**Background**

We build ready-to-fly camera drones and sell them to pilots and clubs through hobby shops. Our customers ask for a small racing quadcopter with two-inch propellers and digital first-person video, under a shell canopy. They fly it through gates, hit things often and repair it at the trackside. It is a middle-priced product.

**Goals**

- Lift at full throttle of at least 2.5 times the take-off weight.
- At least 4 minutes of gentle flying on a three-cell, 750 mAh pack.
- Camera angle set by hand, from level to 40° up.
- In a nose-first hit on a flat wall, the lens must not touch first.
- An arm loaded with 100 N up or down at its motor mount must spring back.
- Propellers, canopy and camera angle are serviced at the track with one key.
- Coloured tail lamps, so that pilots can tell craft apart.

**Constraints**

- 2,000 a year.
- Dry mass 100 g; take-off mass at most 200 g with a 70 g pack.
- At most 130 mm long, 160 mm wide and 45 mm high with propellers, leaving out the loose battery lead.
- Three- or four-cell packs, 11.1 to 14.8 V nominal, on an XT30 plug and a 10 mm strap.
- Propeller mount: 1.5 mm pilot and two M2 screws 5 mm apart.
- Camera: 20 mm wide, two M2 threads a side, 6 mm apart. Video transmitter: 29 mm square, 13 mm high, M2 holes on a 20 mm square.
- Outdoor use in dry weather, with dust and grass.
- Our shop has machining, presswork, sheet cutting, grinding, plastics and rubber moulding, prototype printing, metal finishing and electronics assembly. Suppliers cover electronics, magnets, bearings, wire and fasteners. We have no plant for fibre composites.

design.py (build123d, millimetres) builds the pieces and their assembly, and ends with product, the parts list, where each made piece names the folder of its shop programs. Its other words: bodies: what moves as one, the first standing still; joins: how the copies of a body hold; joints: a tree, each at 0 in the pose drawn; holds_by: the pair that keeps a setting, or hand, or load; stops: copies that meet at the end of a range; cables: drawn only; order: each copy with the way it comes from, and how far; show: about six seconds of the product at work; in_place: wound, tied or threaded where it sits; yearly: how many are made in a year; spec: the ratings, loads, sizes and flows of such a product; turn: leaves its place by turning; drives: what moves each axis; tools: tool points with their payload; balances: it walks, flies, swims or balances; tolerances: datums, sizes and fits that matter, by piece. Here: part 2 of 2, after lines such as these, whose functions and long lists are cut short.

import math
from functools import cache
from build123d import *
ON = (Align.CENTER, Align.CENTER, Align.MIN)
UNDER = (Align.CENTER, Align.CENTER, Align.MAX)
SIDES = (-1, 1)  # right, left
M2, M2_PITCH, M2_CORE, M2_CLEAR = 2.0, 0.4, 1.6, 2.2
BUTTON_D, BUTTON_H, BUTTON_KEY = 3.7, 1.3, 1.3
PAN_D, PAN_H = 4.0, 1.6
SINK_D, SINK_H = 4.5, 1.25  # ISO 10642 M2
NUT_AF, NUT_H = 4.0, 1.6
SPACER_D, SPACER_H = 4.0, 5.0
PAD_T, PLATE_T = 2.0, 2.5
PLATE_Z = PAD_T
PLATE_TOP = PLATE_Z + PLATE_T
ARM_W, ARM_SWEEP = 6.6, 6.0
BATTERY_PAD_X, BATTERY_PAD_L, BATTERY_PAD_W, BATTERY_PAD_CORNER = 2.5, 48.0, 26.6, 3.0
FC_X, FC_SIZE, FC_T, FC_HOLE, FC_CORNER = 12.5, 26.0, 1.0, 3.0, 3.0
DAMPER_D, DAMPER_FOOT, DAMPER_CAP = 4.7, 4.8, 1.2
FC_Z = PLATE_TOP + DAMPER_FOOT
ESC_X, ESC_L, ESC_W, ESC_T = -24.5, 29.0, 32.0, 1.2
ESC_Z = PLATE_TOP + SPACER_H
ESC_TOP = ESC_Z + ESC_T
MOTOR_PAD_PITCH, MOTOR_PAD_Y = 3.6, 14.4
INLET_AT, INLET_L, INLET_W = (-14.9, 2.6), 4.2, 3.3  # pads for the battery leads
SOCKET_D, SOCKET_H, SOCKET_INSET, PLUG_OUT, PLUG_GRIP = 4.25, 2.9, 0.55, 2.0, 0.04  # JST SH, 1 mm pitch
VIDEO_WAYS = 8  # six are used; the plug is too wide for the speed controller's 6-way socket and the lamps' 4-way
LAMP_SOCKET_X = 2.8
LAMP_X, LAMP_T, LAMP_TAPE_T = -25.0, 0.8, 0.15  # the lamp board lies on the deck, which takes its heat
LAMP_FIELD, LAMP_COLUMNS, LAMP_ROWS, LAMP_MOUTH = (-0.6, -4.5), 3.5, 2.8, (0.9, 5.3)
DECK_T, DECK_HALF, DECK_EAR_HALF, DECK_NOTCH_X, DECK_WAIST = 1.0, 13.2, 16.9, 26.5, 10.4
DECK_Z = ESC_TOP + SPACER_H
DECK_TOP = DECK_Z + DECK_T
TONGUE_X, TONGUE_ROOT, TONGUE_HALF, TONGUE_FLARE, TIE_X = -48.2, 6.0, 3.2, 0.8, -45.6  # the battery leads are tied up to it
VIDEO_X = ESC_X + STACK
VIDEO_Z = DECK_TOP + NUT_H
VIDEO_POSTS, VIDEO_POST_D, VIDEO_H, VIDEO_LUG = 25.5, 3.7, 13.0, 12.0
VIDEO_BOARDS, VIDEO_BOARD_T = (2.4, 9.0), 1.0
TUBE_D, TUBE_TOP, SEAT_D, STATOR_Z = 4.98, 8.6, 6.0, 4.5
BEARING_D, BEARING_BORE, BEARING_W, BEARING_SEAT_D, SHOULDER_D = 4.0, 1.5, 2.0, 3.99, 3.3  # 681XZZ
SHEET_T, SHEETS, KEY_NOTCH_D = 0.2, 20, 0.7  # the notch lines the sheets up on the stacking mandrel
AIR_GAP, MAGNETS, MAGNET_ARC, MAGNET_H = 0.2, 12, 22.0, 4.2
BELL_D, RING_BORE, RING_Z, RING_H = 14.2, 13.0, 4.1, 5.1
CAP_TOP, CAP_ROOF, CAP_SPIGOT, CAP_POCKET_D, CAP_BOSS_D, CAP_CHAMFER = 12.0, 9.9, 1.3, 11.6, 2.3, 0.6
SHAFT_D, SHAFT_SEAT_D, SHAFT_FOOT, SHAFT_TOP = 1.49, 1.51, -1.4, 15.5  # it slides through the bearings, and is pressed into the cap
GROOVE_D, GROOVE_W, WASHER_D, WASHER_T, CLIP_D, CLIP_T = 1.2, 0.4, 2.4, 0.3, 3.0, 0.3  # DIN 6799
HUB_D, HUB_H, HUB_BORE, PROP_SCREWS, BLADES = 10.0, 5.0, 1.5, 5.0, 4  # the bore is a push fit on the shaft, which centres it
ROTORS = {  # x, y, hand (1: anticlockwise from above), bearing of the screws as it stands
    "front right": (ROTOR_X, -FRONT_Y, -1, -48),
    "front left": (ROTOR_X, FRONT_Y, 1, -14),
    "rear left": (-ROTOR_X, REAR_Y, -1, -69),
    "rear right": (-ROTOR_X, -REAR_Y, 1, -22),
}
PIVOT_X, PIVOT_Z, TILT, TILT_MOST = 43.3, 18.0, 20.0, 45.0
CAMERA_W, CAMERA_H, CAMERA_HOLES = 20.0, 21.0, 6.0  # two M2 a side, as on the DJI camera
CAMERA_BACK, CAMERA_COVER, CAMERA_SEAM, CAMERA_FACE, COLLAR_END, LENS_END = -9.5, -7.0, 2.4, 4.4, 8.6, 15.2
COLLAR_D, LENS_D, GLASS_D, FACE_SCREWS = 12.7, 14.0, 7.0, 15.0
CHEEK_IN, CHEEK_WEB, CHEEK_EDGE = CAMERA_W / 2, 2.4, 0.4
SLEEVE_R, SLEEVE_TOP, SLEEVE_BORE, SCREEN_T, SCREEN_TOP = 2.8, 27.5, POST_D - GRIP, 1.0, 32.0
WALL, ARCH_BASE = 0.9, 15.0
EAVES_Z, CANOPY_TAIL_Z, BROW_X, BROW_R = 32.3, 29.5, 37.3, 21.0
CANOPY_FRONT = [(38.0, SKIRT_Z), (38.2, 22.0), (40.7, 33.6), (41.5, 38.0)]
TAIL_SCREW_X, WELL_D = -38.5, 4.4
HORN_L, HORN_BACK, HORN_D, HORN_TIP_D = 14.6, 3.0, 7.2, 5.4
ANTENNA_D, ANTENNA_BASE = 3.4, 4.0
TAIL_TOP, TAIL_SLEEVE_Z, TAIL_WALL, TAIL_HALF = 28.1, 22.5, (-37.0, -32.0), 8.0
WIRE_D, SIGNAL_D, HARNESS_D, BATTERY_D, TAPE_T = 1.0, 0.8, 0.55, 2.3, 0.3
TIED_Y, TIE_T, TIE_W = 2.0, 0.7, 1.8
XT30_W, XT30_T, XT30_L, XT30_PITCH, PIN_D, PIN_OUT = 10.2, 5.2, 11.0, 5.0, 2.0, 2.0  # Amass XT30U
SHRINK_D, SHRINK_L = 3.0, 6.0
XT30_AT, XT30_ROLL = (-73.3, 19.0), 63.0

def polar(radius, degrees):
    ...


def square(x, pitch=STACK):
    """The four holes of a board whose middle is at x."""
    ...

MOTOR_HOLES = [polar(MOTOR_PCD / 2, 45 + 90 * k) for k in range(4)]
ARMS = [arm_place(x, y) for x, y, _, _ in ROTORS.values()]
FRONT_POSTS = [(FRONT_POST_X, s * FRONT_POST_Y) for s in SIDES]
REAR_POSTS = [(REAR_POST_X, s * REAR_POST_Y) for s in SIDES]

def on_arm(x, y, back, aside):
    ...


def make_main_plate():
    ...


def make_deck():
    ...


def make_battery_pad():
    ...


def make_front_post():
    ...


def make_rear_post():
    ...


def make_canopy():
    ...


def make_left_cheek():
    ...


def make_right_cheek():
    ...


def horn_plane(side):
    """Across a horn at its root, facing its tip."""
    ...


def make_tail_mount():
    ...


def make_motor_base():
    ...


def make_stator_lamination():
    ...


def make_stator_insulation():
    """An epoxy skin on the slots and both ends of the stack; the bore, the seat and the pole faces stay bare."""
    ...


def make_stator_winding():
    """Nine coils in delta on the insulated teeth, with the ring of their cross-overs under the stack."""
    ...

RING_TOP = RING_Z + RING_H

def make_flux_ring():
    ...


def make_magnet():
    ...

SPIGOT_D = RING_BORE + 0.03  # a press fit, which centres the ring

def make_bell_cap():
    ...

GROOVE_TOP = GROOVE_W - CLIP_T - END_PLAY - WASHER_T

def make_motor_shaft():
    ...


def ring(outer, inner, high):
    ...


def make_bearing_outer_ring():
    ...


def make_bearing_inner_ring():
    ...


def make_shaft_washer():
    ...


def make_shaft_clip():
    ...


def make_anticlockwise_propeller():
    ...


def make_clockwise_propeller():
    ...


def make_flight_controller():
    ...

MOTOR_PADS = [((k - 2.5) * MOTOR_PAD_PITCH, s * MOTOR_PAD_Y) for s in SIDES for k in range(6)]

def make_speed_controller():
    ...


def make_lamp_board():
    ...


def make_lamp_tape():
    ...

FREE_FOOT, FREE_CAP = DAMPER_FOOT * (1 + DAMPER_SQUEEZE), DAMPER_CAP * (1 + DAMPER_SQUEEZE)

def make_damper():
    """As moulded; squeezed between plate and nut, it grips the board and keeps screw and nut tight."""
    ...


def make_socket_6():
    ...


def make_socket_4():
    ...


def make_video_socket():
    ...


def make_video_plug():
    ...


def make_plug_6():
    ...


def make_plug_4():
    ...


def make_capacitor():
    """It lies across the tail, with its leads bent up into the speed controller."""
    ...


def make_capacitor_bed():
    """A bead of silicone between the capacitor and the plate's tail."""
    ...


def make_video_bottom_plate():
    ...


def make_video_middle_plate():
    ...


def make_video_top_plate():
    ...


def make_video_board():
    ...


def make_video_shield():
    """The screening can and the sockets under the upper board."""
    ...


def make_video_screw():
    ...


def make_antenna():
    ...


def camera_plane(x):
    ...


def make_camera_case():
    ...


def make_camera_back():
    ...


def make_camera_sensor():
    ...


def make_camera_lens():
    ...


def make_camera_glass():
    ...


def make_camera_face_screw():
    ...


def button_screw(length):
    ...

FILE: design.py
def make_motor_screw():
    with BuildPart() as screw:
        Cylinder(PAN_D / 2, PAN_H, align=ON)
        fillet(screw.edges().group_by(Axis.Z)[-1], 0.7)
        add(button_screw(5))
        with BuildSketch(Plane.XY.offset(PAN_H)):
            RegularPolygon(BUTTON_KEY / 2, 6, major_radius=False)
        extrude(amount=-1, mode=Mode.SUBTRACT)
    return screw.part


def countersunk_screw(length):
    with BuildPart() as screw:
        Cylinder(M2 / 2, length, align=UNDER)
        Cone(M2 / 2, SINK_D / 2, SINK_H, align=UNDER)
        with BuildSketch():
            RegularPolygon(BUTTON_KEY / 2, 6, major_radius=False)
        extrude(amount=-0.8, mode=Mode.SUBTRACT)
    return screw.part


def make_nut():
    with BuildPart() as nut:
        with BuildSketch():
            RegularPolygon(NUT_AF / 2, 6, major_radius=False)
            Circle(M2 / 2, mode=Mode.SUBTRACT)
        extrude(amount=NUT_H)
    return nut.part


def make_spacer():
    with BuildPart() as spacer:
        with BuildSketch():
            RegularPolygon(SPACER_D / 2, 6, major_radius=False)
            Circle(M2 / 2, mode=Mode.SUBTRACT)
        extrude(amount=SPACER_H)
    return spacer.part


def make_upper_spacer():
    return ring(SPACER_D, M2_CLEAR, SPACER_H)


def make_video_spacer():
    return ring(SPACER_D, M2_CLEAR, NUT_H)


def wrap_section(back, rise, skin):
    """Tape round an arm and the three leads on it."""
    half, top = ARM_W / 2 + skin, PLATE_T + skin
    ridge = 1.5 * WIRE_D + 0.3 + skin / 2
    with BuildSketch(Plane.YZ.offset(-back)) as section:
        Polygon((-half, -skin), (half, -skin), (half, top), (ridge, top + rise), (-ridge, top + rise), (-half, top), align=None)
        if skin:
            fillet(section.vertices(), skin * 1.6)
    return section.sketch


def wrap(rows):
    with BuildPart() as tape:
        loft([wrap_section(back, rise, TAPE_T) for back, rise in rows], ruled=True)
        loft([wrap_section(back, rise, 0) for back, rise in rows], ruled=True, mode=Mode.SUBTRACT)
    return tape.part


def make_front_arm_wrap():
    return wrap([(7.8, 2.3), (12, 1.2), (26, 1.2)])


def make_rear_arm_wrap():
    return wrap([(7.8, 2.3), (12, 1.2), (15.5, 1.3), (19, 2.8), (21.6, 5.4)])


def make_solder_bead():
    with BuildPart() as bead:
        Cylinder(1.1, 1.3, align=ON)
        fillet(bead.edges().group_by(Axis.Z)[-1], 1)
    return bead.part


def make_cable_tie():
    """Drawn tight round the deck's tongue and both battery leads."""
    with BuildPart() as tie:
        with BuildSketch(Plane.YZ):
            Rectangle(2 * TONGUE_HALF, DECK_T, align=(Align.CENTER, Align.MAX))
            with Locations(*[(s * TIED_Y, -DECK_T - BATTERY_D / 2) for s in SIDES]):
                RegularPolygon(BATTERY_D / 2, 8, major_radius=False, rotation=22.5)
            inside = make_hull()
            offset(amount=TIE_T)
            with Locations((TONGUE_HALF + TIE_T + 1, -DECK_T)):
                Rectangle(2.6, 2.8)
            add(inside, mode=Mode.SUBTRACT)
        extrude(amount=TIE_W / 2, both=True)
    return tie.part


def make_battery_plug():
    """Its leads leave at x = 0 toward +X."""
    with BuildPart() as body:
        with BuildSketch(Plane.YZ) as section:
            Rectangle(XT30_W, XT30_T)
            fillet(section.vertices().group_by(Axis.X)[0], 1.8)
        extrude(amount=-XT30_L)
        with BuildSketch(Plane.YZ.offset(-XT30_L)):
            RectangleRounded(XT30_W - 1.4, XT30_T - 1.4, 1.2)
        extrude(amount=6, mode=Mode.SUBTRACT)
        with BuildSketch(Plane.YZ):
            with GridLocations(XT30_PITCH, 0, 2, 1):
                Circle(PIN_D / 2)
        extrude(amount=-XT30_L, mode=Mode.SUBTRACT)
    return body.part


def make_battery_pin():
    with BuildPart() as pin:
        with BuildSketch(Plane.YZ.offset(PIN_OUT)):
            Circle(PIN_D / 2)
        extrude(amount=1 - PIN_OUT - XT30_L)
    return pin.part


def make_pin_sleeve():
    """Shrunk over a pin's solder joint and the end of its lead."""
    with BuildPart() as sleeve:
        with BuildSketch():
            Polygon((0, PIN_D / 2 - 0.02), (PIN_OUT, PIN_D / 2 - 0.02), (PIN_OUT, BATTERY_D / 2), (SHRINK_L, BATTERY_D / 2), (SHRINK_L, SHRINK_D / 2), (0, SHRINK_D / 2), align=None)
        revolve(axis=Axis.X)
    return sleeve.part


# Places

FLIP = Rot(180, 0, 0)
MOTORS = [arm * Pos(0, 0, PLATE_TOP) for arm in ARMS]
BELLS = [Location((x, y, PLATE_TOP), (0, 0, bearing)) for x, y, _, bearing in ROTORS.values()]
HANDS = [hand for _, _, hand, _ in ROTORS.values()]
CAMERA = Location((PIVOT_X, 0, PIVOT_Z), (0, -TILT, 0))
VIDEO = Pos(VIDEO_X, 0, VIDEO_Z)
ESC, FC = Pos(ESC_X, 0, ESC_Z), Pos(FC_X, 0, FC_Z)
LAMP = Pos(LAMP_X, 0, DECK_TOP + LAMP_TAPE_T)
ESC_MOUTH, FC_MOUTH = ESC_L / 2 - SOCKET_INSET, FC_SIZE / 2 - SOCKET_INSET
SOCKETS = [ESC * Pos(ESC_MOUTH, 0, ESC_T), FC * Pos(-FC_MOUTH, 0, FC_T) * Rot(0, 0, 180)]
VIDEO_SOCKET = FC * Pos(FC_MOUTH, 0, FC_T)
LAMP_SOCKETS = [FC * Pos(LAMP_SOCKET_X, -FC_MOUTH, FC_T) * Rot(0, 0, -90), LAMP * Pos(*LAMP_MOUTH, LAMP_T)]
XT30 = Location((*XT30_AT, 0), (-XT30_ROLL, 0, 0))
XT30 = Pos(0, 0, -(XT30 * make_battery_plug()).bounding_box().min.Z) * XT30

if __name__ == "__main__":
    base, lamination, insulation, winding = make_motor_base(), make_stator_lamination(), make_stator_insulation(), make_stator_winding()
    cap, flux_ring, magnet, shaft = make_bell_cap(), make_flux_ring(), make_magnet(), make_motor_shaft()
    outer_ring, inner_ring, washer, clip = make_bearing_outer_ring(), make_bearing_inner_ring(), make_shaft_washer(), make_shaft_clip()
    short_screw, long_screw, video_screw = button_screw(5), button_screw(7), button_screw(16)
    screw_12, screw_20, screw_30 = countersunk_screw(12), countersunk_screw(20), countersunk_screw(30)
    nut, spacer, damper, front_post, rear_post = make_nut(), make_spacer(), make_damper(), make_front_post(), make_rear_post()
    front_wrap, rear_wrap, socket_6, plug_6, pin = make_front_arm_wrap(), make_rear_arm_wrap(), make_socket_6(), make_plug_6(), make_battery_pin()
    video_board, corner_screw, face_screw = make_video_board(), make_video_screw(), make_camera_face_screw()
    bead, motor_screw, upper_spacer, video_spacer, sleeve = make_solder_bead(), make_motor_screw(), make_upper_spacer(), make_video_spacer(), make_pin_sleeve()
    socket_4, plug_4 = make_socket_4(), make_plug_4()
    bearings = (0, TUBE_TOP - BEARING_W)
    assembly = Compound(children=[
        Pos(0, 0, PLATE_Z) * make_main_plate(),  # Main plate-1
        Pos(BATTERY_PAD_X, 0, 0) * make_battery_pad(),  # Battery pad-1
        Pos(0, 0, DECK_Z) * make_deck(),  # Deck-1
        *[Pos(x, y, PLATE_TOP) * front_post for x, y in FRONT_POSTS],  # Front post
        *[Pos(x, y, DECK_TOP) * rear_post for x, y in REAR_POSTS],  # Rear post
        Location() * make_canopy(),  # Canopy-1
        Location() * make_left_cheek(),  # Left cheek-1
        Location() * make_right_cheek(),  # Right cheek-1
        Location() * make_tail_mount(),  # Tail mount-1
        *[motor * base for motor in MOTORS],  # Motor base
        *[motor * Pos(0, 0, STATOR_Z + k * SHEET_T) * lamination for motor in MOTORS for k in range(SHEETS)],  # Stator lamination
        *[motor * Pos(0, 0, STATOR_Z) * insulation for motor in MOTORS],  # Stator insulation
        *[motor * Pos(0, 0, STATOR_Z) * winding for motor in MOTORS],  # Stator winding
        *[motor * Pos(0, 0, z) * outer_ring for motor in MOTORS for z in bearings],  # Bearing outer ring
        *[bell * Pos(0, 0, z) * inner_ring for bell in BELLS for z in bearings],  # Bearing inner ring
        *[bell * cap for bell in BELLS],  # Bell cap
        *[bell * Pos(0, 0, RING_Z) * flux_ring for bell in BELLS],  # Rotor flux ring
        *[bell * Location((0, 0, TUBE_TOP - MAGNET_H), (0, 0, 360 / MAGNETS * k)) * magnet for bell in BELLS for k in range(MAGNETS)],  # Rotor magnet
        *[bell * shaft for bell in BELLS],  # Motor shaft
        *[bell * Pos(0, 0, -WASHER_T) * washer for bell in BELLS],  # Shaft washer
        *[bell * Pos(0, 0, GROOVE_TOP - GROOVE_W) * clip for bell in BELLS],  # Shaft clip
        *[bell * Pos(0, 0, CAP_TOP) * make_clockwise_propeller() for bell, hand in zip(BELLS, HANDS) if hand < 0],  # Clockwise propeller
        *[bell * Pos(0, 0, CAP_TOP) * make_anticlockwise_propeller() for bell, hand in zip(BELLS, HANDS) if hand > 0],  # Anticlockwise propeller
        *[bell * Pos(s * PROP_SCREWS / 2, 0, CAP_TOP + HUB_H) * long_screw for bell in BELLS for s in SIDES],  # Propeller screw
        *[arm * Pos(x, y, PLATE_Z) * FLIP * motor_screw for arm in ARMS for x, y in MOTOR_HOLES],  # Motor screw
        *[arm * Pos(0, 0, PLATE_Z) * front_wrap for arm in ARMS[:2]],  # Front arm wrap
        *[arm * Pos(0, 0, PLATE_Z) * rear_wrap for arm in ARMS[2:]],  # Rear arm wrap
        FC * make_flight_controller(),  # Flight controller-1
        *[Pos(x, y, FC_Z - FREE_FOOT) * damper for x, y in square(FC_X)],  # Damper
        *[Pos(x, y, PLATE_Z) * FLIP * screw_12 for x, y in square(FC_X)],  # Controller screw
        *[Pos(x, y, FC_Z + FC_T + DAMPER_CAP) * nut for x, y in square(FC_X)],  # Controller nut
        ESC * make_speed_controller(),  # Speed controller-1
        ESC * make_capacitor(),  # Capacitor-1
        Location() * make_capacitor_bed(),  # Capacitor bed-1
        *[ESC * Pos(x, y, ESC_T) * bead for x, y in MOTOR_PADS],  # Solder bead
        *[Pos(x, y, PLATE_TOP) * spacer for x, y in square(ESC_X)],  # Stack spacer
        *[Pos(x, y, ESC_TOP) * upper_spacer for x, y in square(ESC_X)],  # Upper spacer
        *[Pos(x, y, PLATE_Z) * FLIP * screw_20 for x, y in square(ESC_X)[:2]],  # Rear stack screw
        *[Pos(x, y, PLATE_Z) * FLIP * screw_30 for x, y in square(ESC_X)[2:]],  # Long stack screw
        *[Pos(x, y, DECK_Z) * FLIP * video_screw for x, y in square(VIDEO_X)[2:]],  # Deck screw
        *[Pos(x, y, DECK_TOP) * video_spacer for x, y in square(VIDEO_X)[:2]],  # Video spacer
        *[Pos(x, y, DECK_TOP) * nut for x, y in square(VIDEO_X)[2:]],  # Stack nut
        *[Pos(x, y, VIDEO_Z + VIDEO_LUG) * nut for x, y in square(VIDEO_X)],  # Stack nut
        *[Pos(x, y, PLATE_Z) * FLIP * long_screw for x, y in FRONT_POSTS],  # Nose screw
        *[Pos(x, y, TAIL_TOP) * short_screw for x, y in REAR_POSTS],  # Post screw
        *[Pos(x, y, SLEEVE_TOP) * long_screw for x, y in FRONT_POSTS],  # Cheek screw
        Pos(TAIL_SCREW_X, 0, TAIL_TOP - NUT_H) * nut,  # Canopy nut-1
        Pos(TAIL_SCREW_X, 0, CANOPY_TAIL_Z + WALL) * short_screw,  # Canopy screw-1
        *[place * socket_6 for place in SOCKETS],  # Harness socket
        *[place * plug_6 for place in SOCKETS],  # Harness plug
        VIDEO_SOCKET * make_video_socket(),  # Video socket-1
        VIDEO_SOCKET * make_video_plug(),  # Video plug-1
        *[place * socket_4 for place in LAMP_SOCKETS],  # Lamp socket
        *[place * plug_4 for place in LAMP_SOCKETS],  # Lamp plug
        LAMP * make_lamp_board(),  # Lamp board-1
        LAMP * make_lamp_tape(),  # Lamp tape-1
        VIDEO * make_video_bottom_plate(),  # Video unit bottom plate-1
        VIDEO * make_video_middle_plate(),  # Video unit middle plate-1
        VIDEO * make_video_top_plate(),  # Video unit top plate-1
        VIDEO * Pos(0, 0, 6.6) * make_video_shield(),  # Video unit shield-1
        *[VIDEO * Pos(0, 0, z) * video_board for z in VIDEO_BOARDS],  # Video unit board
        *[VIDEO * Pos(x, y, VIDEO_BOARDS[1] + VIDEO_BOARD_T + 1.0) * corner_screw for x, y in square(0, VIDEO_POSTS)],  # Video unit corner head
        horn_plane(-1).location * make_antenna(),  # Antenna-1
        CAMERA * make_camera_case(),  # Camera case-1
        CAMERA * make_camera_back(),  # Camera back-1
        CAMERA * make_camera_sensor(),  # Camera sensor-1
        CAMERA * make_camera_lens(),  # Camera lens-1
        CAMERA * make_camera_glass(),  # Camera glass-1
        *[CAMERA * camera_plane(CAMERA_FACE - 1.4).location * Pos(u, v) * face_screw for u, v in square(0, FACE_SCREWS)],  # Camera face head
        *[CAMERA * Location((0, s * (CHEEK_IN + CHEEK_WEB), z), (-90 * s, 0, 0)) * short_screw for s in SIDES for z in (0, -CAMERA_HOLES)],  # Camera screw
        Pos(TIE_X, 0, DECK_TOP) * make_cable_tie(),  # Cable tie-1
        XT30 * make_battery_plug(),  # Battery plug-1
        *[XT30 * Pos(0, s * XT30_PITCH / 2, 0) * pin for s in SIDES],  # Battery plug pin
        XT30 * Pos(0, XT30_PITCH / 2, 0) * sleeve,  # Plus sleeve-1
        XT30 * Pos(0, -XT30_PITCH / 2, 0) * sleeve,  # Minus sleeve-1
    ])


def copies(piece, *numbers):
    return [f"{piece}-{n}" for n in numbers]


def nth(piece, motor, each):
    """The copies of a piece that belong to one motor."""
    return copies(piece, *range(motor * each + 1, motor * each + each + 1))


def one(piece, motor):
    return f"{piece}-{motor + 1}"


def propeller_of(motor):
    return f"{'Anticlockwise' if HANDS[motor] > 0 else 'Clockwise'} propeller-{motor // 2 + 1}"


def made(folder, material, finish):
    return {"folder": folder, "material": material, "finish": finish}


def bought(name, finish, material, grams, **more):
    return {"bought": name, "finish": finish, "material": material, "grams": grams, **more}


def thread(male, start, end):
    return {"male": male, "d": M2, "pitch": M2_PITCH, "from": list(start), "to": list(end)}


def button(length, finish="stainless steel", material="stainless steel 304", lock=", nylon patch lock"):
    return bought(f"button head socket screw M2x{length}{lock}", finish, material, round(0.07 + 0.019 * length, 2), threads=[thread(True, (0, 0, 0), (0, 0, -length))])


def countersunk(length, lock=""):
    return bought(f"countersunk socket screw ISO 10642 M2x{length}, threaded to the head{lock}", "blackened steel", "alloy steel 42CrMo4", round(0.06 + 0.019 * length, 2),
                  threads=[thread(True, (0, 0, -SINK_H), (0, 0, -length))])


def nylon(name, high, finish, grams):
    return bought(name, finish, "PA6", grams, threads=[thread(False, (0, 0, 0), (0, 0, high))])


def lead(d, finish, points, start=None, end=None, first="frame", ways=None):
    """A wire through points, running on smoothly at each, and level at its highs and lows."""
    points = [Vector(p) for p in points]
    steps = [(b - a).normalized() for a, b in zip(points, points[1:])]
    ways = ways or [start or steps[0], *((a.X + b.X, a.Y + b.Y, a.Z + b.Z if a.Z * b.Z > 0 else 0) for a, b in zip(steps, steps[1:])), end or steps[-1]]
    return {"d": d, "finish": finish, "through": [["frame" if k else first, list(p), list(Vector(w).normalized())] for k, (p, w) in enumerate(zip(points, ways))]}


def motor_lead(motor, phase):
    """phase 0, 1, 2: from the rear of the arm to its front."""
    x, y, _, _ = list(ROTORS.values())[motor]
    side, aside = math.copysign(1, y), (1 - phase) * (WIRE_D + 0.05)
    arm = lambda back, rise: (*on_arm(x, y, back, side * aside), PLATE_TOP + rise)
    points = [arm(3.6, 3.5), arm(5.6, 2.7), arm(8.5, 1.3), arm(12, 0.6)]
    if x < 0:
        pad = ESC_X + MOTOR_PADS[phase][0]
        points += [arm(15.5, 0.7), arm(19, 2.1), arm(21.6, 4.6), (pad, side * MOTOR_PAD_Y, ESC_TOP + 1.1)]
        return lead(WIRE_D, "black silicone", points, end=((pad - points[-2][0]) / 4, -side, 0.05))
    pad, lane, low, lift = ESC_X + MOTOR_PADS[5 - phase][0], 5.7 + aside, PLATE_TOP + 0.6, 1.1 * phase
    points += [arm(26, 0.6), (27.8 - aside, side * (10.6 + aside / 2), low), (22.5, side * lane, low), (6, side * lane, low), (-2.5, side * (lane + 1.4), low + 2.1 + 0.2 * lift),
               (-9, side * 12.6, ESC_TOP + 0.2 + lift), *([(pad + 4.5, side * 13.8, ESC_TOP + 1.3 + lift)] if phase else []), (pad, side * MOTOR_PAD_Y, ESC_TOP + 0.7)]
    return lead(WIRE_D, "black silicone", points)


def pin_of(place, pins, k):
    return tuple((place * Pos(PLUG_OUT, k - (pins - 1) / 2, SOCKET_H / 2)).position)


def board_lead(k, finish):
    """It arches up towards the deck's window, so that the dampers can work and the plugs come out."""
    start, end = Vector(pin_of(SOCKETS[0], 6, k)), Vector(pin_of(SOCKETS[1], 6, 5 - k))
    crown = (start + end) / 2 + Vector(0, 0, 3.3)
    return lead(HARNESS_D, finish, [start, (start + crown) / 2, crown, (crown + end) / 2, end], ways=[(1, 0, 0), (0.15, 0, 1), (1, 0, 0), (0, 0, -1), (1, 0, 0)])


def lamp_lead(k, finish, loop):
    """Under the flight controller, over the speed controller, and up through the deck."""
    lane, low, end = (k - 1) * (SIGNAL_D + 0.2), PLATE_TOP + 0.6, pin_of(LAMP_SOCKETS[1], 4, k)
    return lead(SIGNAL_D, finish, [pin_of(LAMP_SOCKETS[0], 4, k), *loop, (22, lane - 1, low + 0.8), (14, lane, low), (6, lane + 1, low), (-2.5, lane + 3.8, low + 2.3), (-7.5, lane + 6.2, 12),
                                   (-12, lane + 5.8, DECK_Z - 1.2), (-15.5, end[1], DECK_Z - 1), (-19, end[1], DECK_TOP + 0.2), end], (0, -1, 0), (-1, 0, 0))


def video_lead(k, finish):
    x, y, z = pin_of(VIDEO_SOCKET, VIDEO_WAYS, k)
    return lead(SIGNAL_D, finish, [(x, y, z), (x + 3.3, y, z + 3.2), (x + 2.2, y, 20), (25, y - 2, 26.5), (18.5, y - 3, 29), (12.5, y - 2, 26.6), (VIDEO_X + 13, y - 2, 26.1)], (1, 0, 0), (-1, 0, 0))


def battery_lead(side, finish):
    pad, tied = Vector(ESC_X + INLET_AT[0] + 0.8, side * (INLET_AT[1] + 0.3), ESC_TOP + BATTERY_D / 2 + 0.1), Vector(TIE_X, side * TIED_Y, DECK_Z - BATTERY_D / 2)
    mouth, end = ((XT30 * Pos(x, side * XT30_PITCH / 2, 0)).position for x in (SHRINK_L, PIN_OUT))
    back = (-1, 0, 0)
    return lead(BATTERY_D, finish, [pad, tied, (tied + mouth) / 2 + Vector(side * 0.6, 0, side * -0.3), mouth, end], ways=[(-1, 0, 0.45), back, (mouth - tied).normalized() * 2 - Vector(back), back, back])


UP, DOWN, MOTOR_NUMBERS = [0, 0, 1], [0, 0, -1], range(len(ROTORS))


def put(names, way=None, travel=10):
    names = [names] if isinstance(names, str) else names
    return {"put": names, "from": list(way), "travel": travel} if way else {"put": names}


def motor_steps(m):
    """The sheets are stacked on a keyed mandrel, baked and coated. The bell is balanced with putty inside its rim, to G6.3, before it goes on."""
    outer, inner, (first, *sheets) = nth("Bearing outer ring", m, 2), nth("Bearing inner ring", m, 2), nth("Stator lamination", m, SHEETS)
    return [
        {"group": f"core {m + 1}", "steps": [put(first), *[put(sheet, UP) for sheet in sheets], {"put": [one("Stator insulation", m)], "in_place": "poured"}]},
        {"group": f"bell {m + 1}", "steps": [put(one("Bell cap", m)), put(one("Rotor flux ring", m), DOWN), put(nth("Rotor magnet", m, MAGNETS), DOWN)]},
        {"group": f"motor {m + 1}", "steps": [
            put(one("Motor base", m)), put(f"@core {m + 1}", UP), {"put": [one("Stator winding", m)], "in_place": "wound"},
            put([outer[0], inner[0]], DOWN), put([outer[1], inner[1]], UP), put(one("Motor shaft", m), UP, 20), put(one("Shaft washer", m), DOWN),
            put(one("Shaft clip", m), (*polar(-1, list(ROTORS.values())[m][3]), 0)), put(f"@bell {m + 1}", UP, 20)]},
    ]


VIDEO_UNIT = ["Video unit bottom plate-1", "Video unit middle plate-1", "Video unit top plate-1", "Video unit shield-1", *copies("Video unit board", 1, 2), *copies("Video unit corner head", 1, 2, 3, 4)]
CAMERA_UNIT = ["Camera case-1", "Camera back-1", "Camera sensor-1", "Camera lens-1", "Camera glass-1", *copies("Camera face head", 1, 2, 3, 4)]
FOUR = (1, 2, 3, 4)
VISTA = "digital video transmitter and control receiver, Caddx Vista, 5.8 GHz, 7.4 to 26.4 V, 5 W"
DJI = "digital FPV camera, DJI, 720p, 2.1 mm lens"
BEARING = "ball bearing 681XZZ 1.5x4x2, radial play MC4"
XT30_NAME = "battery plug Amass XT30U-M, 30 A"
SOFT, ANODISED = "#1d1d20 plastic", "#202022 anodised aluminium"

product = {
    "name": "2-inch FPV racing quadcopter drone",
    "yearly": 2000,
    "pieces": {
        "Main plate": made("main_plate", "aluminium 7075-T6", ANODISED),
        "Deck": made("deck", "aluminium 7075-T6", ANODISED),
        "Battery pad": made("battery_pad", "rubber", "black rubber"),
        "Front post": made("front_post", "aluminium 6061-T6", ANODISED),
        "Rear post": made("rear_post", "aluminium 6061-T6", ANODISED),
        "Canopy": made("canopy", "PP", "#2c2826 smoked translucent gloss plastic"),
        "Left cheek": made("left_cheek", "TPU", SOFT),
        "Right cheek": made("right_cheek", "TPU", SOFT),
        "Tail mount": made("tail_mount", "TPU", SOFT),
        "Motor base": made("motor_base", "aluminium 7075-T6", "#c8242c anodised aluminium"),
        "Stator lamination": made("stator_lamination", "electrical steel M270-35A", "steel"),
        "Stator insulation": bought("epoxy resin for motor slots, class H, coated on 0.1 thick and cured", "#2f6b55 plastic", "resin", 0.05),
        "Stator winding": bought("enamelled copper wire 0.22 mm class H, 13 turns a tooth: three-phase winding of a 1104 brushless motor, 6800 rpm/V, 14.8 V, 8 A peak", "copper", "copper", 0.6),
        "Bearing outer ring": bought(BEARING, "steel", "bearing steel 100Cr6", 0.09),
        "Bearing inner ring": bought(BEARING, "steel", "bearing steel 100Cr6", 0.04),
        "Bell cap": made("bell_cap", "aluminium 7075-T6", ANODISED),
        "Rotor flux ring": made("flux_ring", "free-cutting steel 11SMnPb30", "#1e1e20 paint"),
        "Rotor magnet": bought("arc magnet N52SH, 22 degrees x 4.2 x 0.8", "nickel", "neodymium", 0.06),
        "Motor shaft": made("motor_shaft", "stainless steel 420", "stainless steel"),
        "Shaft washer": bought("brass shim washer 1.55x2.4x0.3", "brass", "brass C260", 0.006),
        "Shaft clip": bought("E-clip DIN 6799 1.2", "blackened steel", "spring steel", 0.01, flexible=True),
        "Clockwise propeller": made("clockwise_propeller", "PC", "clear"),
        "Anticlockwise propeller": made("anticlockwise_propeller", "PC", "clear"),
        "Propeller screw": button(7, "blackened steel", "alloy steel 42CrMo4"),
        "Motor screw": button(5) | {"bought": "pan head socket screw M2x5, nylon patch lock", "grams": 0.25},
        "Post screw": button(5),
        "Nose screw": button(7),
        "Cheek screw": button(7, "blackened steel", "alloy steel 42CrMo4"),
        "Camera screw": button(5, "#8a847c steel"),
        "Canopy screw": button(5, "blackened steel", "alloy steel 42CrMo4"),
        "Canopy nut": {"bought": "ISO4032 M2"},
        "Deck screw": button(16, lock=""),
        "Controller screw": {"bought": "ISO10642 M2x12"},
        "Rear stack screw": countersunk(20, ", thread lock"),
        "Long stack screw": countersunk(30),
        "Controller nut": nylon("nylon nut M2", NUT_H, "#c9cdd2 plastic", 0.02),
        "Stack nut": nylon("nylon nut M2, black", NUT_H, "black plastic", 0.02),
        "Stack spacer": nylon("nylon hexagon spacer M2x5, tapped through", SPACER_H, "black plastic", 0.06),
        "Upper spacer": bought("nylon spacer 2.2x4x5, black", "black plastic", "PA6", 0.05),
        "Video spacer": bought("nylon spacer 2.2x4x1.6, black", "black plastic", "PA6", 0.02),
        "Front arm wrap": bought("black acetate cloth tape, 19 mm", "#2a2a2c plastic", "fabric", 0.1, flexible=True),
        "Rear arm wrap": bought("black acetate cloth tape, 15 mm", "#2a2a2c plastic", "fabric", 0.08, flexible=True),
        "Flight controller": made("flight_controller", "FR4", "black"),
        "Speed controller": made("speed_controller", "FR4", "black"),
        "Lamp board": made("lamp_board", "FR4", "black"),
        "Lamp tape": bought("thermal adhesive tape 0.15, 0.6 W/mK, insulating", "white plastic", "acrylic", 0.03),
        "Damper": made("damper", "silicone", "#3aa6e0 rubber"),
        "Capacitor": bought("polymer electrolytic capacitor 150 uF 35 V, 30 milliohm, 6.3 x 12", "black plastic", "aluminium", 0.6),
        "Capacitor bed": bought("neutral-cure silicone adhesive, black", "black rubber", "silicone", 0.03),
        "Solder bead": bought("solder SAC305", "tin", "tin", 0.02),
        "Harness socket": bought("socket JST SM06B-SRSS-TB, 1 A", "#d8c39a plastic", "PA6", 0.15),
        "Harness plug": bought("plug JST SHR-06V-S with contacts, 1 A", "white plastic", "PA6", 0.08),
        "Video socket": bought("socket JST SM08B-SRSS-TB, 1 A", "#d8c39a plastic", "PA6", 0.19),
        "Video plug": bought("plug JST SHR-08V-S with contacts, 1 A", "white plastic", "PA6", 0.1),
        "Lamp socket": bought("socket JST SM04B-SRSS-TB, 1 A", "#d8c39a plastic", "PA6", 0.11),
        "Lamp plug": bought("plug JST SHR-04V-S with contacts, 1 A", "white plastic", "PA6", 0.06),
        "Video unit bottom plate": bought(VISTA, "aluminium", "aluminium", 3.2),
        "Video unit middle plate": bought(VISTA, "aluminium", "aluminium", 4.2),
        "Video unit top plate": bought(VISTA, "aluminium", "aluminium", 3.4),
        "Video unit shield": bought(VISTA, "#303236 plastic", "steel", 2.0),
        "Video unit board": bought(VISTA, "#4a4a38 plastic", "FR4", 2.9),
        "Video unit corner head": bought(VISTA, "stainless steel", "steel", 0.045),
        "Antenna": bought("5.8 GHz sleeve dipole antenna with U.FL lead, 50 ohm", "black plastic", "PVC", 1.2),
        "Camera case": bought(DJI, "#cfd0cc paint", "aluminium", 3.6, threads=[thread(False, (0, s * CAMERA_W / 2, z), (0, s * (CAMERA_W / 2 - 3.4), z)) for s in SIDES for z in (0, -CAMERA_HOLES)]),
        "Camera back": bought(DJI, "black plastic", "PC", 0.8),
        "Camera sensor": bought(DJI, "#1c2a20 plastic", "FR4", 0.8),
        "Camera lens": bought(DJI, "#2b2b2e plastic", "aluminium", 2.7),
        "Camera glass": bought(DJI, "#0d0c14 gloss plastic", "glass", 0.1),
        "Camera face head": bought(DJI, "#77746e steel", "steel", 0.05),
        "Cable tie": bought("cable tie 1.8 x 60", "black plastic", "PA6", 0.06, flexible=True),
        "Battery plug": bought(XT30_NAME, "#f5c518 plastic", "PA6", 0.4),
        "Battery plug pin": bought(XT30_NAME, "gold", "brass C360", 0.3),
        "Plus sleeve": bought("heat-shrink tube 3.2/1.6, red", "red plastic", "LDPE", 0.02, flexible=True),
        "Minus sleeve": bought("heat-shrink tube 3.2/1.6, black", "black plastic", "LDPE", 0.02, flexible=True),
    },
    "bodies": {
        "frame": [],
        **{name: [one("Bell cap", m), one("Rotor flux ring", m), *nth("Rotor magnet", m, MAGNETS), one("Motor shaft", m), one("Shaft washer", m), one("Shaft clip", m),
                  *nth("Bearing inner ring", m, 2), propeller_of(m), *nth("Propeller screw", m, 2)] for m, name in enumerate(ROTORS)},
        "camera": [*CAMERA_UNIT, *copies("Camera screw", *FOUR)],
    },

    "joins": [
        ["Battery pad-1", "Main plate-1", "glue"],
        ["Lamp tape-1", "Deck-1", "glue"], ["Lamp board-1", "Lamp tape-1", "glue"], ["Lamp socket-2", "Lamp board-1", "solder"],
        ["Front post-1", "Right cheek-1", "press"], ["Front post-2", "Left cheek-1", "press"],  # the soft pieces grip these
        *[[part, "Tail mount-1", "press"] for part in ("Rear post-1", "Rear post-2", "Canopy nut-1", "Antenna-1")],
        *[[sheet, one("Motor base", m), "glue"] for m in MOTOR_NUMBERS for sheet in nth("Stator lamination", m, SHEETS)],
        *[[one("Stator insulation", m), nth("Stator lamination", m, SHEETS)[end], "glue"] for m in MOTOR_NUMBERS for end in (0, -1)],
        *[[one("Stator winding", m), one("Stator insulation", m), "tie"] for m in MOTOR_NUMBERS],
        *[[bearing, one("Motor base", m), "press"] for m in MOTOR_NUMBERS for bearing in nth("Bearing outer ring", m, 2)],
        *[[one("Motor shaft", m), one("Bell cap", m), "press"] for m in MOTOR_NUMBERS],  # with retaining compound as well
        *[[one("Rotor flux ring", m), one("Bell cap", m), "press"] for m in MOTOR_NUMBERS],  # with retaining compound as well
        *[[magnet, one("Rotor flux ring", m), "glue"] for m in MOTOR_NUMBERS for magnet in nth("Rotor magnet", m, MAGNETS)],
        *[[one("Shaft clip", m), one("Motor shaft", m), "snap"] for m in MOTOR_NUMBERS],
        *[[tape, "Main plate-1", "glue"] for tape in copies("Front arm wrap", 1, 2) + copies("Rear arm wrap", 1, 2)],
        *[[part, "Speed controller-1", "solder"] for part in ["Capacitor-1", "Harness socket-1", *copies("Solder bead", *range(1, 13))]],
        *[[part, "Flight controller-1", "solder"] for part in ["Harness socket-2", "Video socket-1", "Lamp socket-1"]],
        ["Capacitor bed-1", "Main plate-1", "glue"], ["Capacitor-1", "Capacitor bed-1", "glue"],
        *[[f"{kind} plug-{n}", f"{kind} socket-{n}", "press"] for kind in ("Harness", "Lamp") for n in (1, 2)], ["Video plug-1", "Video socket-1", "press"],  # friction lock, undone by hand
        ["Minus sleeve-1", "Battery plug pin-1", "press"], ["Plus sleeve-1", "Battery plug pin-2", "press"],  # shrunk on hot
        ["Cable tie-1", "Deck-1", "tie"],
    ],
    "joints": [
        *[{"name": f"{name} rotor", "type": "hinge", "on": "frame", "moves": name, "at": [x, y, PLATE_TOP + STATOR_Z], "axis": [0, 0, hand]} for name, (x, y, hand, _) in ROTORS.items()],
        {"name": "camera tilt", "type": "hinge", "on": "frame", "moves": "camera", "at": [PIVOT_X, 0, PIVOT_Z], "axis": [0, -1, 0], "range": [-TILT, TILT_MOST - TILT],
         "holds_by": ["Camera screw-1", "Right cheek-1"]},
    ],
    "stops": [{"joint": "camera tilt", "at": at, "between": ["Camera screw-2", "Right cheek-1"]} for at in (-TILT, TILT_MOST - TILT)],
    # Direct drive, 1.4 mN m an ampere: 3.6 A lasting, and 7 A at the speed controller's limit, where a propeller turns at 42,000 rpm and lifts 1.4 N; 50,000 rpm in fast flight
    "drives": [{"joint": f"{name} rotor", "by": [one("Stator winding", m), one("Rotor flux ring", m)], "rated": 0.005, "peak": 0.01, "speed": 300000} for m, name in enumerate(ROTORS)],
    "tools": [{"on": "Battery pad-1", "at": [0, 0, 0], "payload_kg": 0.07}],  # the flight pack, three cells of 750 mAh, which the pilot straps on
    "balances": True,
    # Rails
    #   VBAT  11.1 to 14.8 V from the flight pack (16.8 V when full), 28 A at most: XT30 plug, 18 AWG leads, shunt, bridges; clamped from 20 V; unfused, as a blown fuse is a fall
    #   +7V   a regulator on the speed controller, 0.15 A: the gate drivers, which so never see the pack's surges
    #   fused VBAT, 0.6 A behind a 2 A fuse on the speed controller: by the board harness (30 AWG) to the flight controller, and on to the video unit
    #   +5V   step-down converter on the flight controller, 0.5 A: lamps (0.15 A, all white) and the 3.3 V regulator
    #   +3V3  a regulator on each controller board, 0.1 A: processors and gyro
    # Loads
    #   each motor    its own three-phase bridge on the speed controller, 7 A, three 28 AWG leads; back EMF stands for an encoder, the bridge for a brake
    #   each bridge   a DShot line from the flight controller's 6-way rear socket, in the board harness
    #   motor limit   each bridge processor reads the pack's volts on its phase dividers, and holds duty x volts to its motor's back EMF plus what 7 A drops in
    #                 the warm winding and its leads, on three cells or four; it stops a fouled rotor, whose back EMF fails
    #   pack limit    a 0.5 milliohm shunt and its amplifier, which all four bridge processors read: they cut their duty above 28 A in all
    #   video unit    fused VBAT, a serial pair and the control line from the flight controller's 8-way front socket; the camera by its coaxial bundle; the antenna by U.FL
    #   lamps         +5V and one data line from the flight controller's 4-way side socket
    #   stop          the transmitter's arming switch or a lost link ends the DShot signal; the flight controller warns of a low pack; the plug isolates
    "cables": [
        *[motor_lead(m, phase) for m in MOTOR_NUMBERS for phase in range(3)],
        battery_lead(1, "red silicone"), battery_lead(-1, "black silicone"),
        *[board_lead(k, f"{colour} plastic") for k, colour in enumerate(("red", "black", "yellow", "yellow", "yellow", "yellow"))],
        lamp_lead(0, "black silicone", [(14.7, -17.3, 10.3), (18, -17.3, 7.3), (23.5, -15, 6.4), (27, -11.5, 6.3), (26.6, -5.5, 6.3)]),
        lamp_lead(1, "red silicone", [(16.4, -17.3, 11.1), (20.7, -17.5, 9.8), (25, -16.4, 8.2), (28.5, -13.5, 6.4), (28, -5.3, 6.3)]),
        lamp_lead(2, "yellow silicone", [(17.4, -17.4, 12.3), (21.8, -17.9, 11.8), (24.7, -17.7, 9.2), (27.6, -15.1, 8.1), (29.6, -10.4, 7.2), (29.2, -4.5, 6.5)]),
        *[video_lead(k, f"{colour} silicone") for k, colour in enumerate(("red", "black", "yellow", "white", "brown", "yellow"))],
        lead(2.0, "black rubber", [tuple((CAMERA * Pos((CAMERA_BACK + CAMERA_COVER) / 2, 2, (CAMERA_H - CAMERA_HOLES) / 2)).position), (29.5, 2, 29.6), (22.2, 3, 32.2), (14.8, 4, 28.8), (VIDEO_X + 13, 4, 26.1)],
             (-math.sin(math.radians(TILT)), 0, math.cos(math.radians(TILT))), (-1, 0, 0), "camera"),
        lead(1.1, "black rubber", [tuple(horn_plane(-1).offset(-HORN_BACK - ANTENNA_BASE).origin), (-20.5, -7, 27.2), (VIDEO_X - 13, -3, 26.1)], tuple(-horn_plane(-1).z_dir)),
    ],
    "order": [
        *[step for m in MOTOR_NUMBERS for step in motor_steps(m)],
        {"group": "speed controller", "steps": [put("Speed controller-1"), put("Harness socket-1", UP), put("Capacitor-1", DOWN)]},
        {"group": "flight controller", "steps": [put("Flight controller-1"), put(["Harness socket-2", "Video socket-1", "Lamp socket-1"], UP), put(copies("Damper", *FOUR), DOWN)]},
        {"group": "lamps", "steps": [put("Lamp board-1"), put("Lamp socket-2", UP), put("Lamp tape-1", DOWN)]},
        {"group": "deck", "steps": [
            put("Deck-1"), put("@lamps", UP), *[step for n in (1, 2) for step in (put(f"Deck screw-{n}", DOWN, 20), put(f"Stack nut-{n}", UP, 20))],
            *[step for n, cheek in enumerate(("Right cheek-1", "Left cheek-1"), 1) for step in (put(cheek, (1, 0, 0)), put(f"Front post-{n}", DOWN, 25))]]},
        {"group": "tail", "steps": [put("Tail mount-1"), put("Canopy nut-1", DOWN, 12), put("Antenna-1", -horn_plane(-1).z_dir, 22)]},
        {"group": "battery plug", "steps": [put(["Battery plug-1", *copies("Battery plug pin", 1, 2)]), put(["Plus sleeve-1", "Minus sleeve-1"], (1, 0, 0))]},
        put("Main plate-1"),  # underside up: six screws lie in their countersinks until the pad shuts them in
        put(copies("Controller screw", *FOUR) + copies("Long stack screw", 1, 2), DOWN, 35), put("Battery pad-1", DOWN),
        *[step for n in (1, 2) for step in (put(f"Rear stack screw-{n}", DOWN, 25), put(f"Stack spacer-{n}", UP, 20))], put(copies("Stack spacer", 3, 4), UP, 30),
        *[step for m in MOTOR_NUMBERS for step in (put(f"@motor {m + 1}", UP), put(nth("Motor screw", m, 4), DOWN))],
        put("@speed controller", UP, 30), put(copies("Upper spacer", *FOUR), UP, 30),
        put(copies("Solder bead", *range(1, 13)), UP), put("@battery plug", UP), {"put": ["Capacitor bed-1"], "in_place": "poured"},
        {"put": copies("Front arm wrap", 1, 2) + copies("Rear arm wrap", 1, 2), "in_place": "wound"},
        put("@flight controller", UP, 25), put(copies("Controller nut", *FOUR), UP),
        put("Harness plug-1", (1, 0, 0), 3.5), {"put": ["Harness plug-2"], "path": [[-3.5, 0, 0], [0, 0, 10]]}, put("Video plug-1", (1, 0, 0)), put("Lamp plug-1", (0, -1, 0)),
        put("@deck", UP, 35), put(copies("Nose screw", 1, 2), DOWN), put(copies("Cheek screw", 1, 2), UP),
        put(copies("Video spacer", 1, 2), UP, 20), put(copies("Rear post", 1, 2), UP, 15), put("Lamp plug-2", (1, 0, 0), 3.5),
        {"put": ["Cable tie-1"], "in_place": "tied"},
        put(VIDEO_UNIT, UP, 20), put(copies("Stack nut", 3, 4, 5, 6), UP),
        put("@tail", UP, 20), put(copies("Post screw", 1, 2), UP),
        put(CAMERA_UNIT, (1, 0, 0), 35), put(copies("Camera screw", 1, 2), (0, -1, 0)), put(copies("Camera screw", 3, 4), (0, 1, 0)),
        {"put": ["Canopy-1"], "turn": {"at": [CANOPY_FRONT[2][0], 0, CANOPY_FRONT[2][1]], "axis": [0, 1, 0], "angle": 10}, "path": [[-3.5, 0, 0.7], [0, 0, 25]]},  # hooked in, and swung down
        put("Canopy screw-1", UP),
        put([propeller_of(m) for m in MOTOR_NUMBERS], UP), put(copies("Propeller screw", *range(1, 9)), UP),
    ],
    "show": [
        {"light": True, "move": {"camera tilt": -TILT}, "seconds": 0.8},
        {"move": {"camera tilt": TILT_MOST - TILT}, "seconds": 1},
        {"move": {"camera tilt": 0, **{f"{name} rotor": 180 for name in ROTORS}}, "seconds": 1},
        {"move": {f"{name} rotor": 2880 for name in ROTORS}, "seconds": 3.2, "steady": True},
    ],
    "tolerances": {
        "Motor shaft": {"general": "ISO 2768-fH", "datums": [[0, 0, SHAFT_TOP], [SHAFT_D / 2, 0, STATOR_Z]],
                        "features": [{"at": [SHAFT_D / 2, 0, STATOR_Z], "size": "js5", "ra": 0.4}, {"at": [SHAFT_SEAT_D / 2, 0, CAP_ROOF], "size": "js5"}]},
        "Bell cap": {"general": "ISO 2768-fH", "datums": [[0, PROP_SCREWS / 2 + 1.2, CAP_TOP], [BEARING_BORE / 2, 0, CAP_ROOF]],
                     "features": [{"at": [BEARING_BORE / 2, 0, CAP_ROOF], "size": "JS7"}, {"at": [SPIGOT_D / 2, 0, RING_TOP - 0.3], "size": "h7", "position": 0.02}]},
        "Rotor flux ring": {"general": "ISO 2768-fH", "datums": [[(BELL_D + RING_BORE) / 4, 0, RING_H], [RING_BORE / 2, 0, RING_H / 2]],
                            "features": [{"at": [RING_BORE / 2, 0, RING_H / 2], "size": "JS7"}, {"at": [BELL_D / 2, 0, RING_H / 2], "size": "js8", "position": 0.02}]},
        "Motor base": {"general": "ISO 2768-fH", "datums": [[SEAT_D / 2, 0, 0], [TUBE_D / 2, 0, TUBE_TOP - BEARING_W]],  # the bearing seats come to 4 N7
                       "features": [*[{"at": [BEARING_SEAT_D / 2, 0, z], "size": "JS7", "position": 0.01} for z in (BEARING_W / 2, TUBE_TOP - BEARING_W / 2)],
                                    {"at": [TUBE_D / 2, 0, TUBE_TOP - BEARING_W], "size": "h7"}]},
    },
    "spec": {"grams": 100, "volts": 14.8, "use": "outdoor"},
}
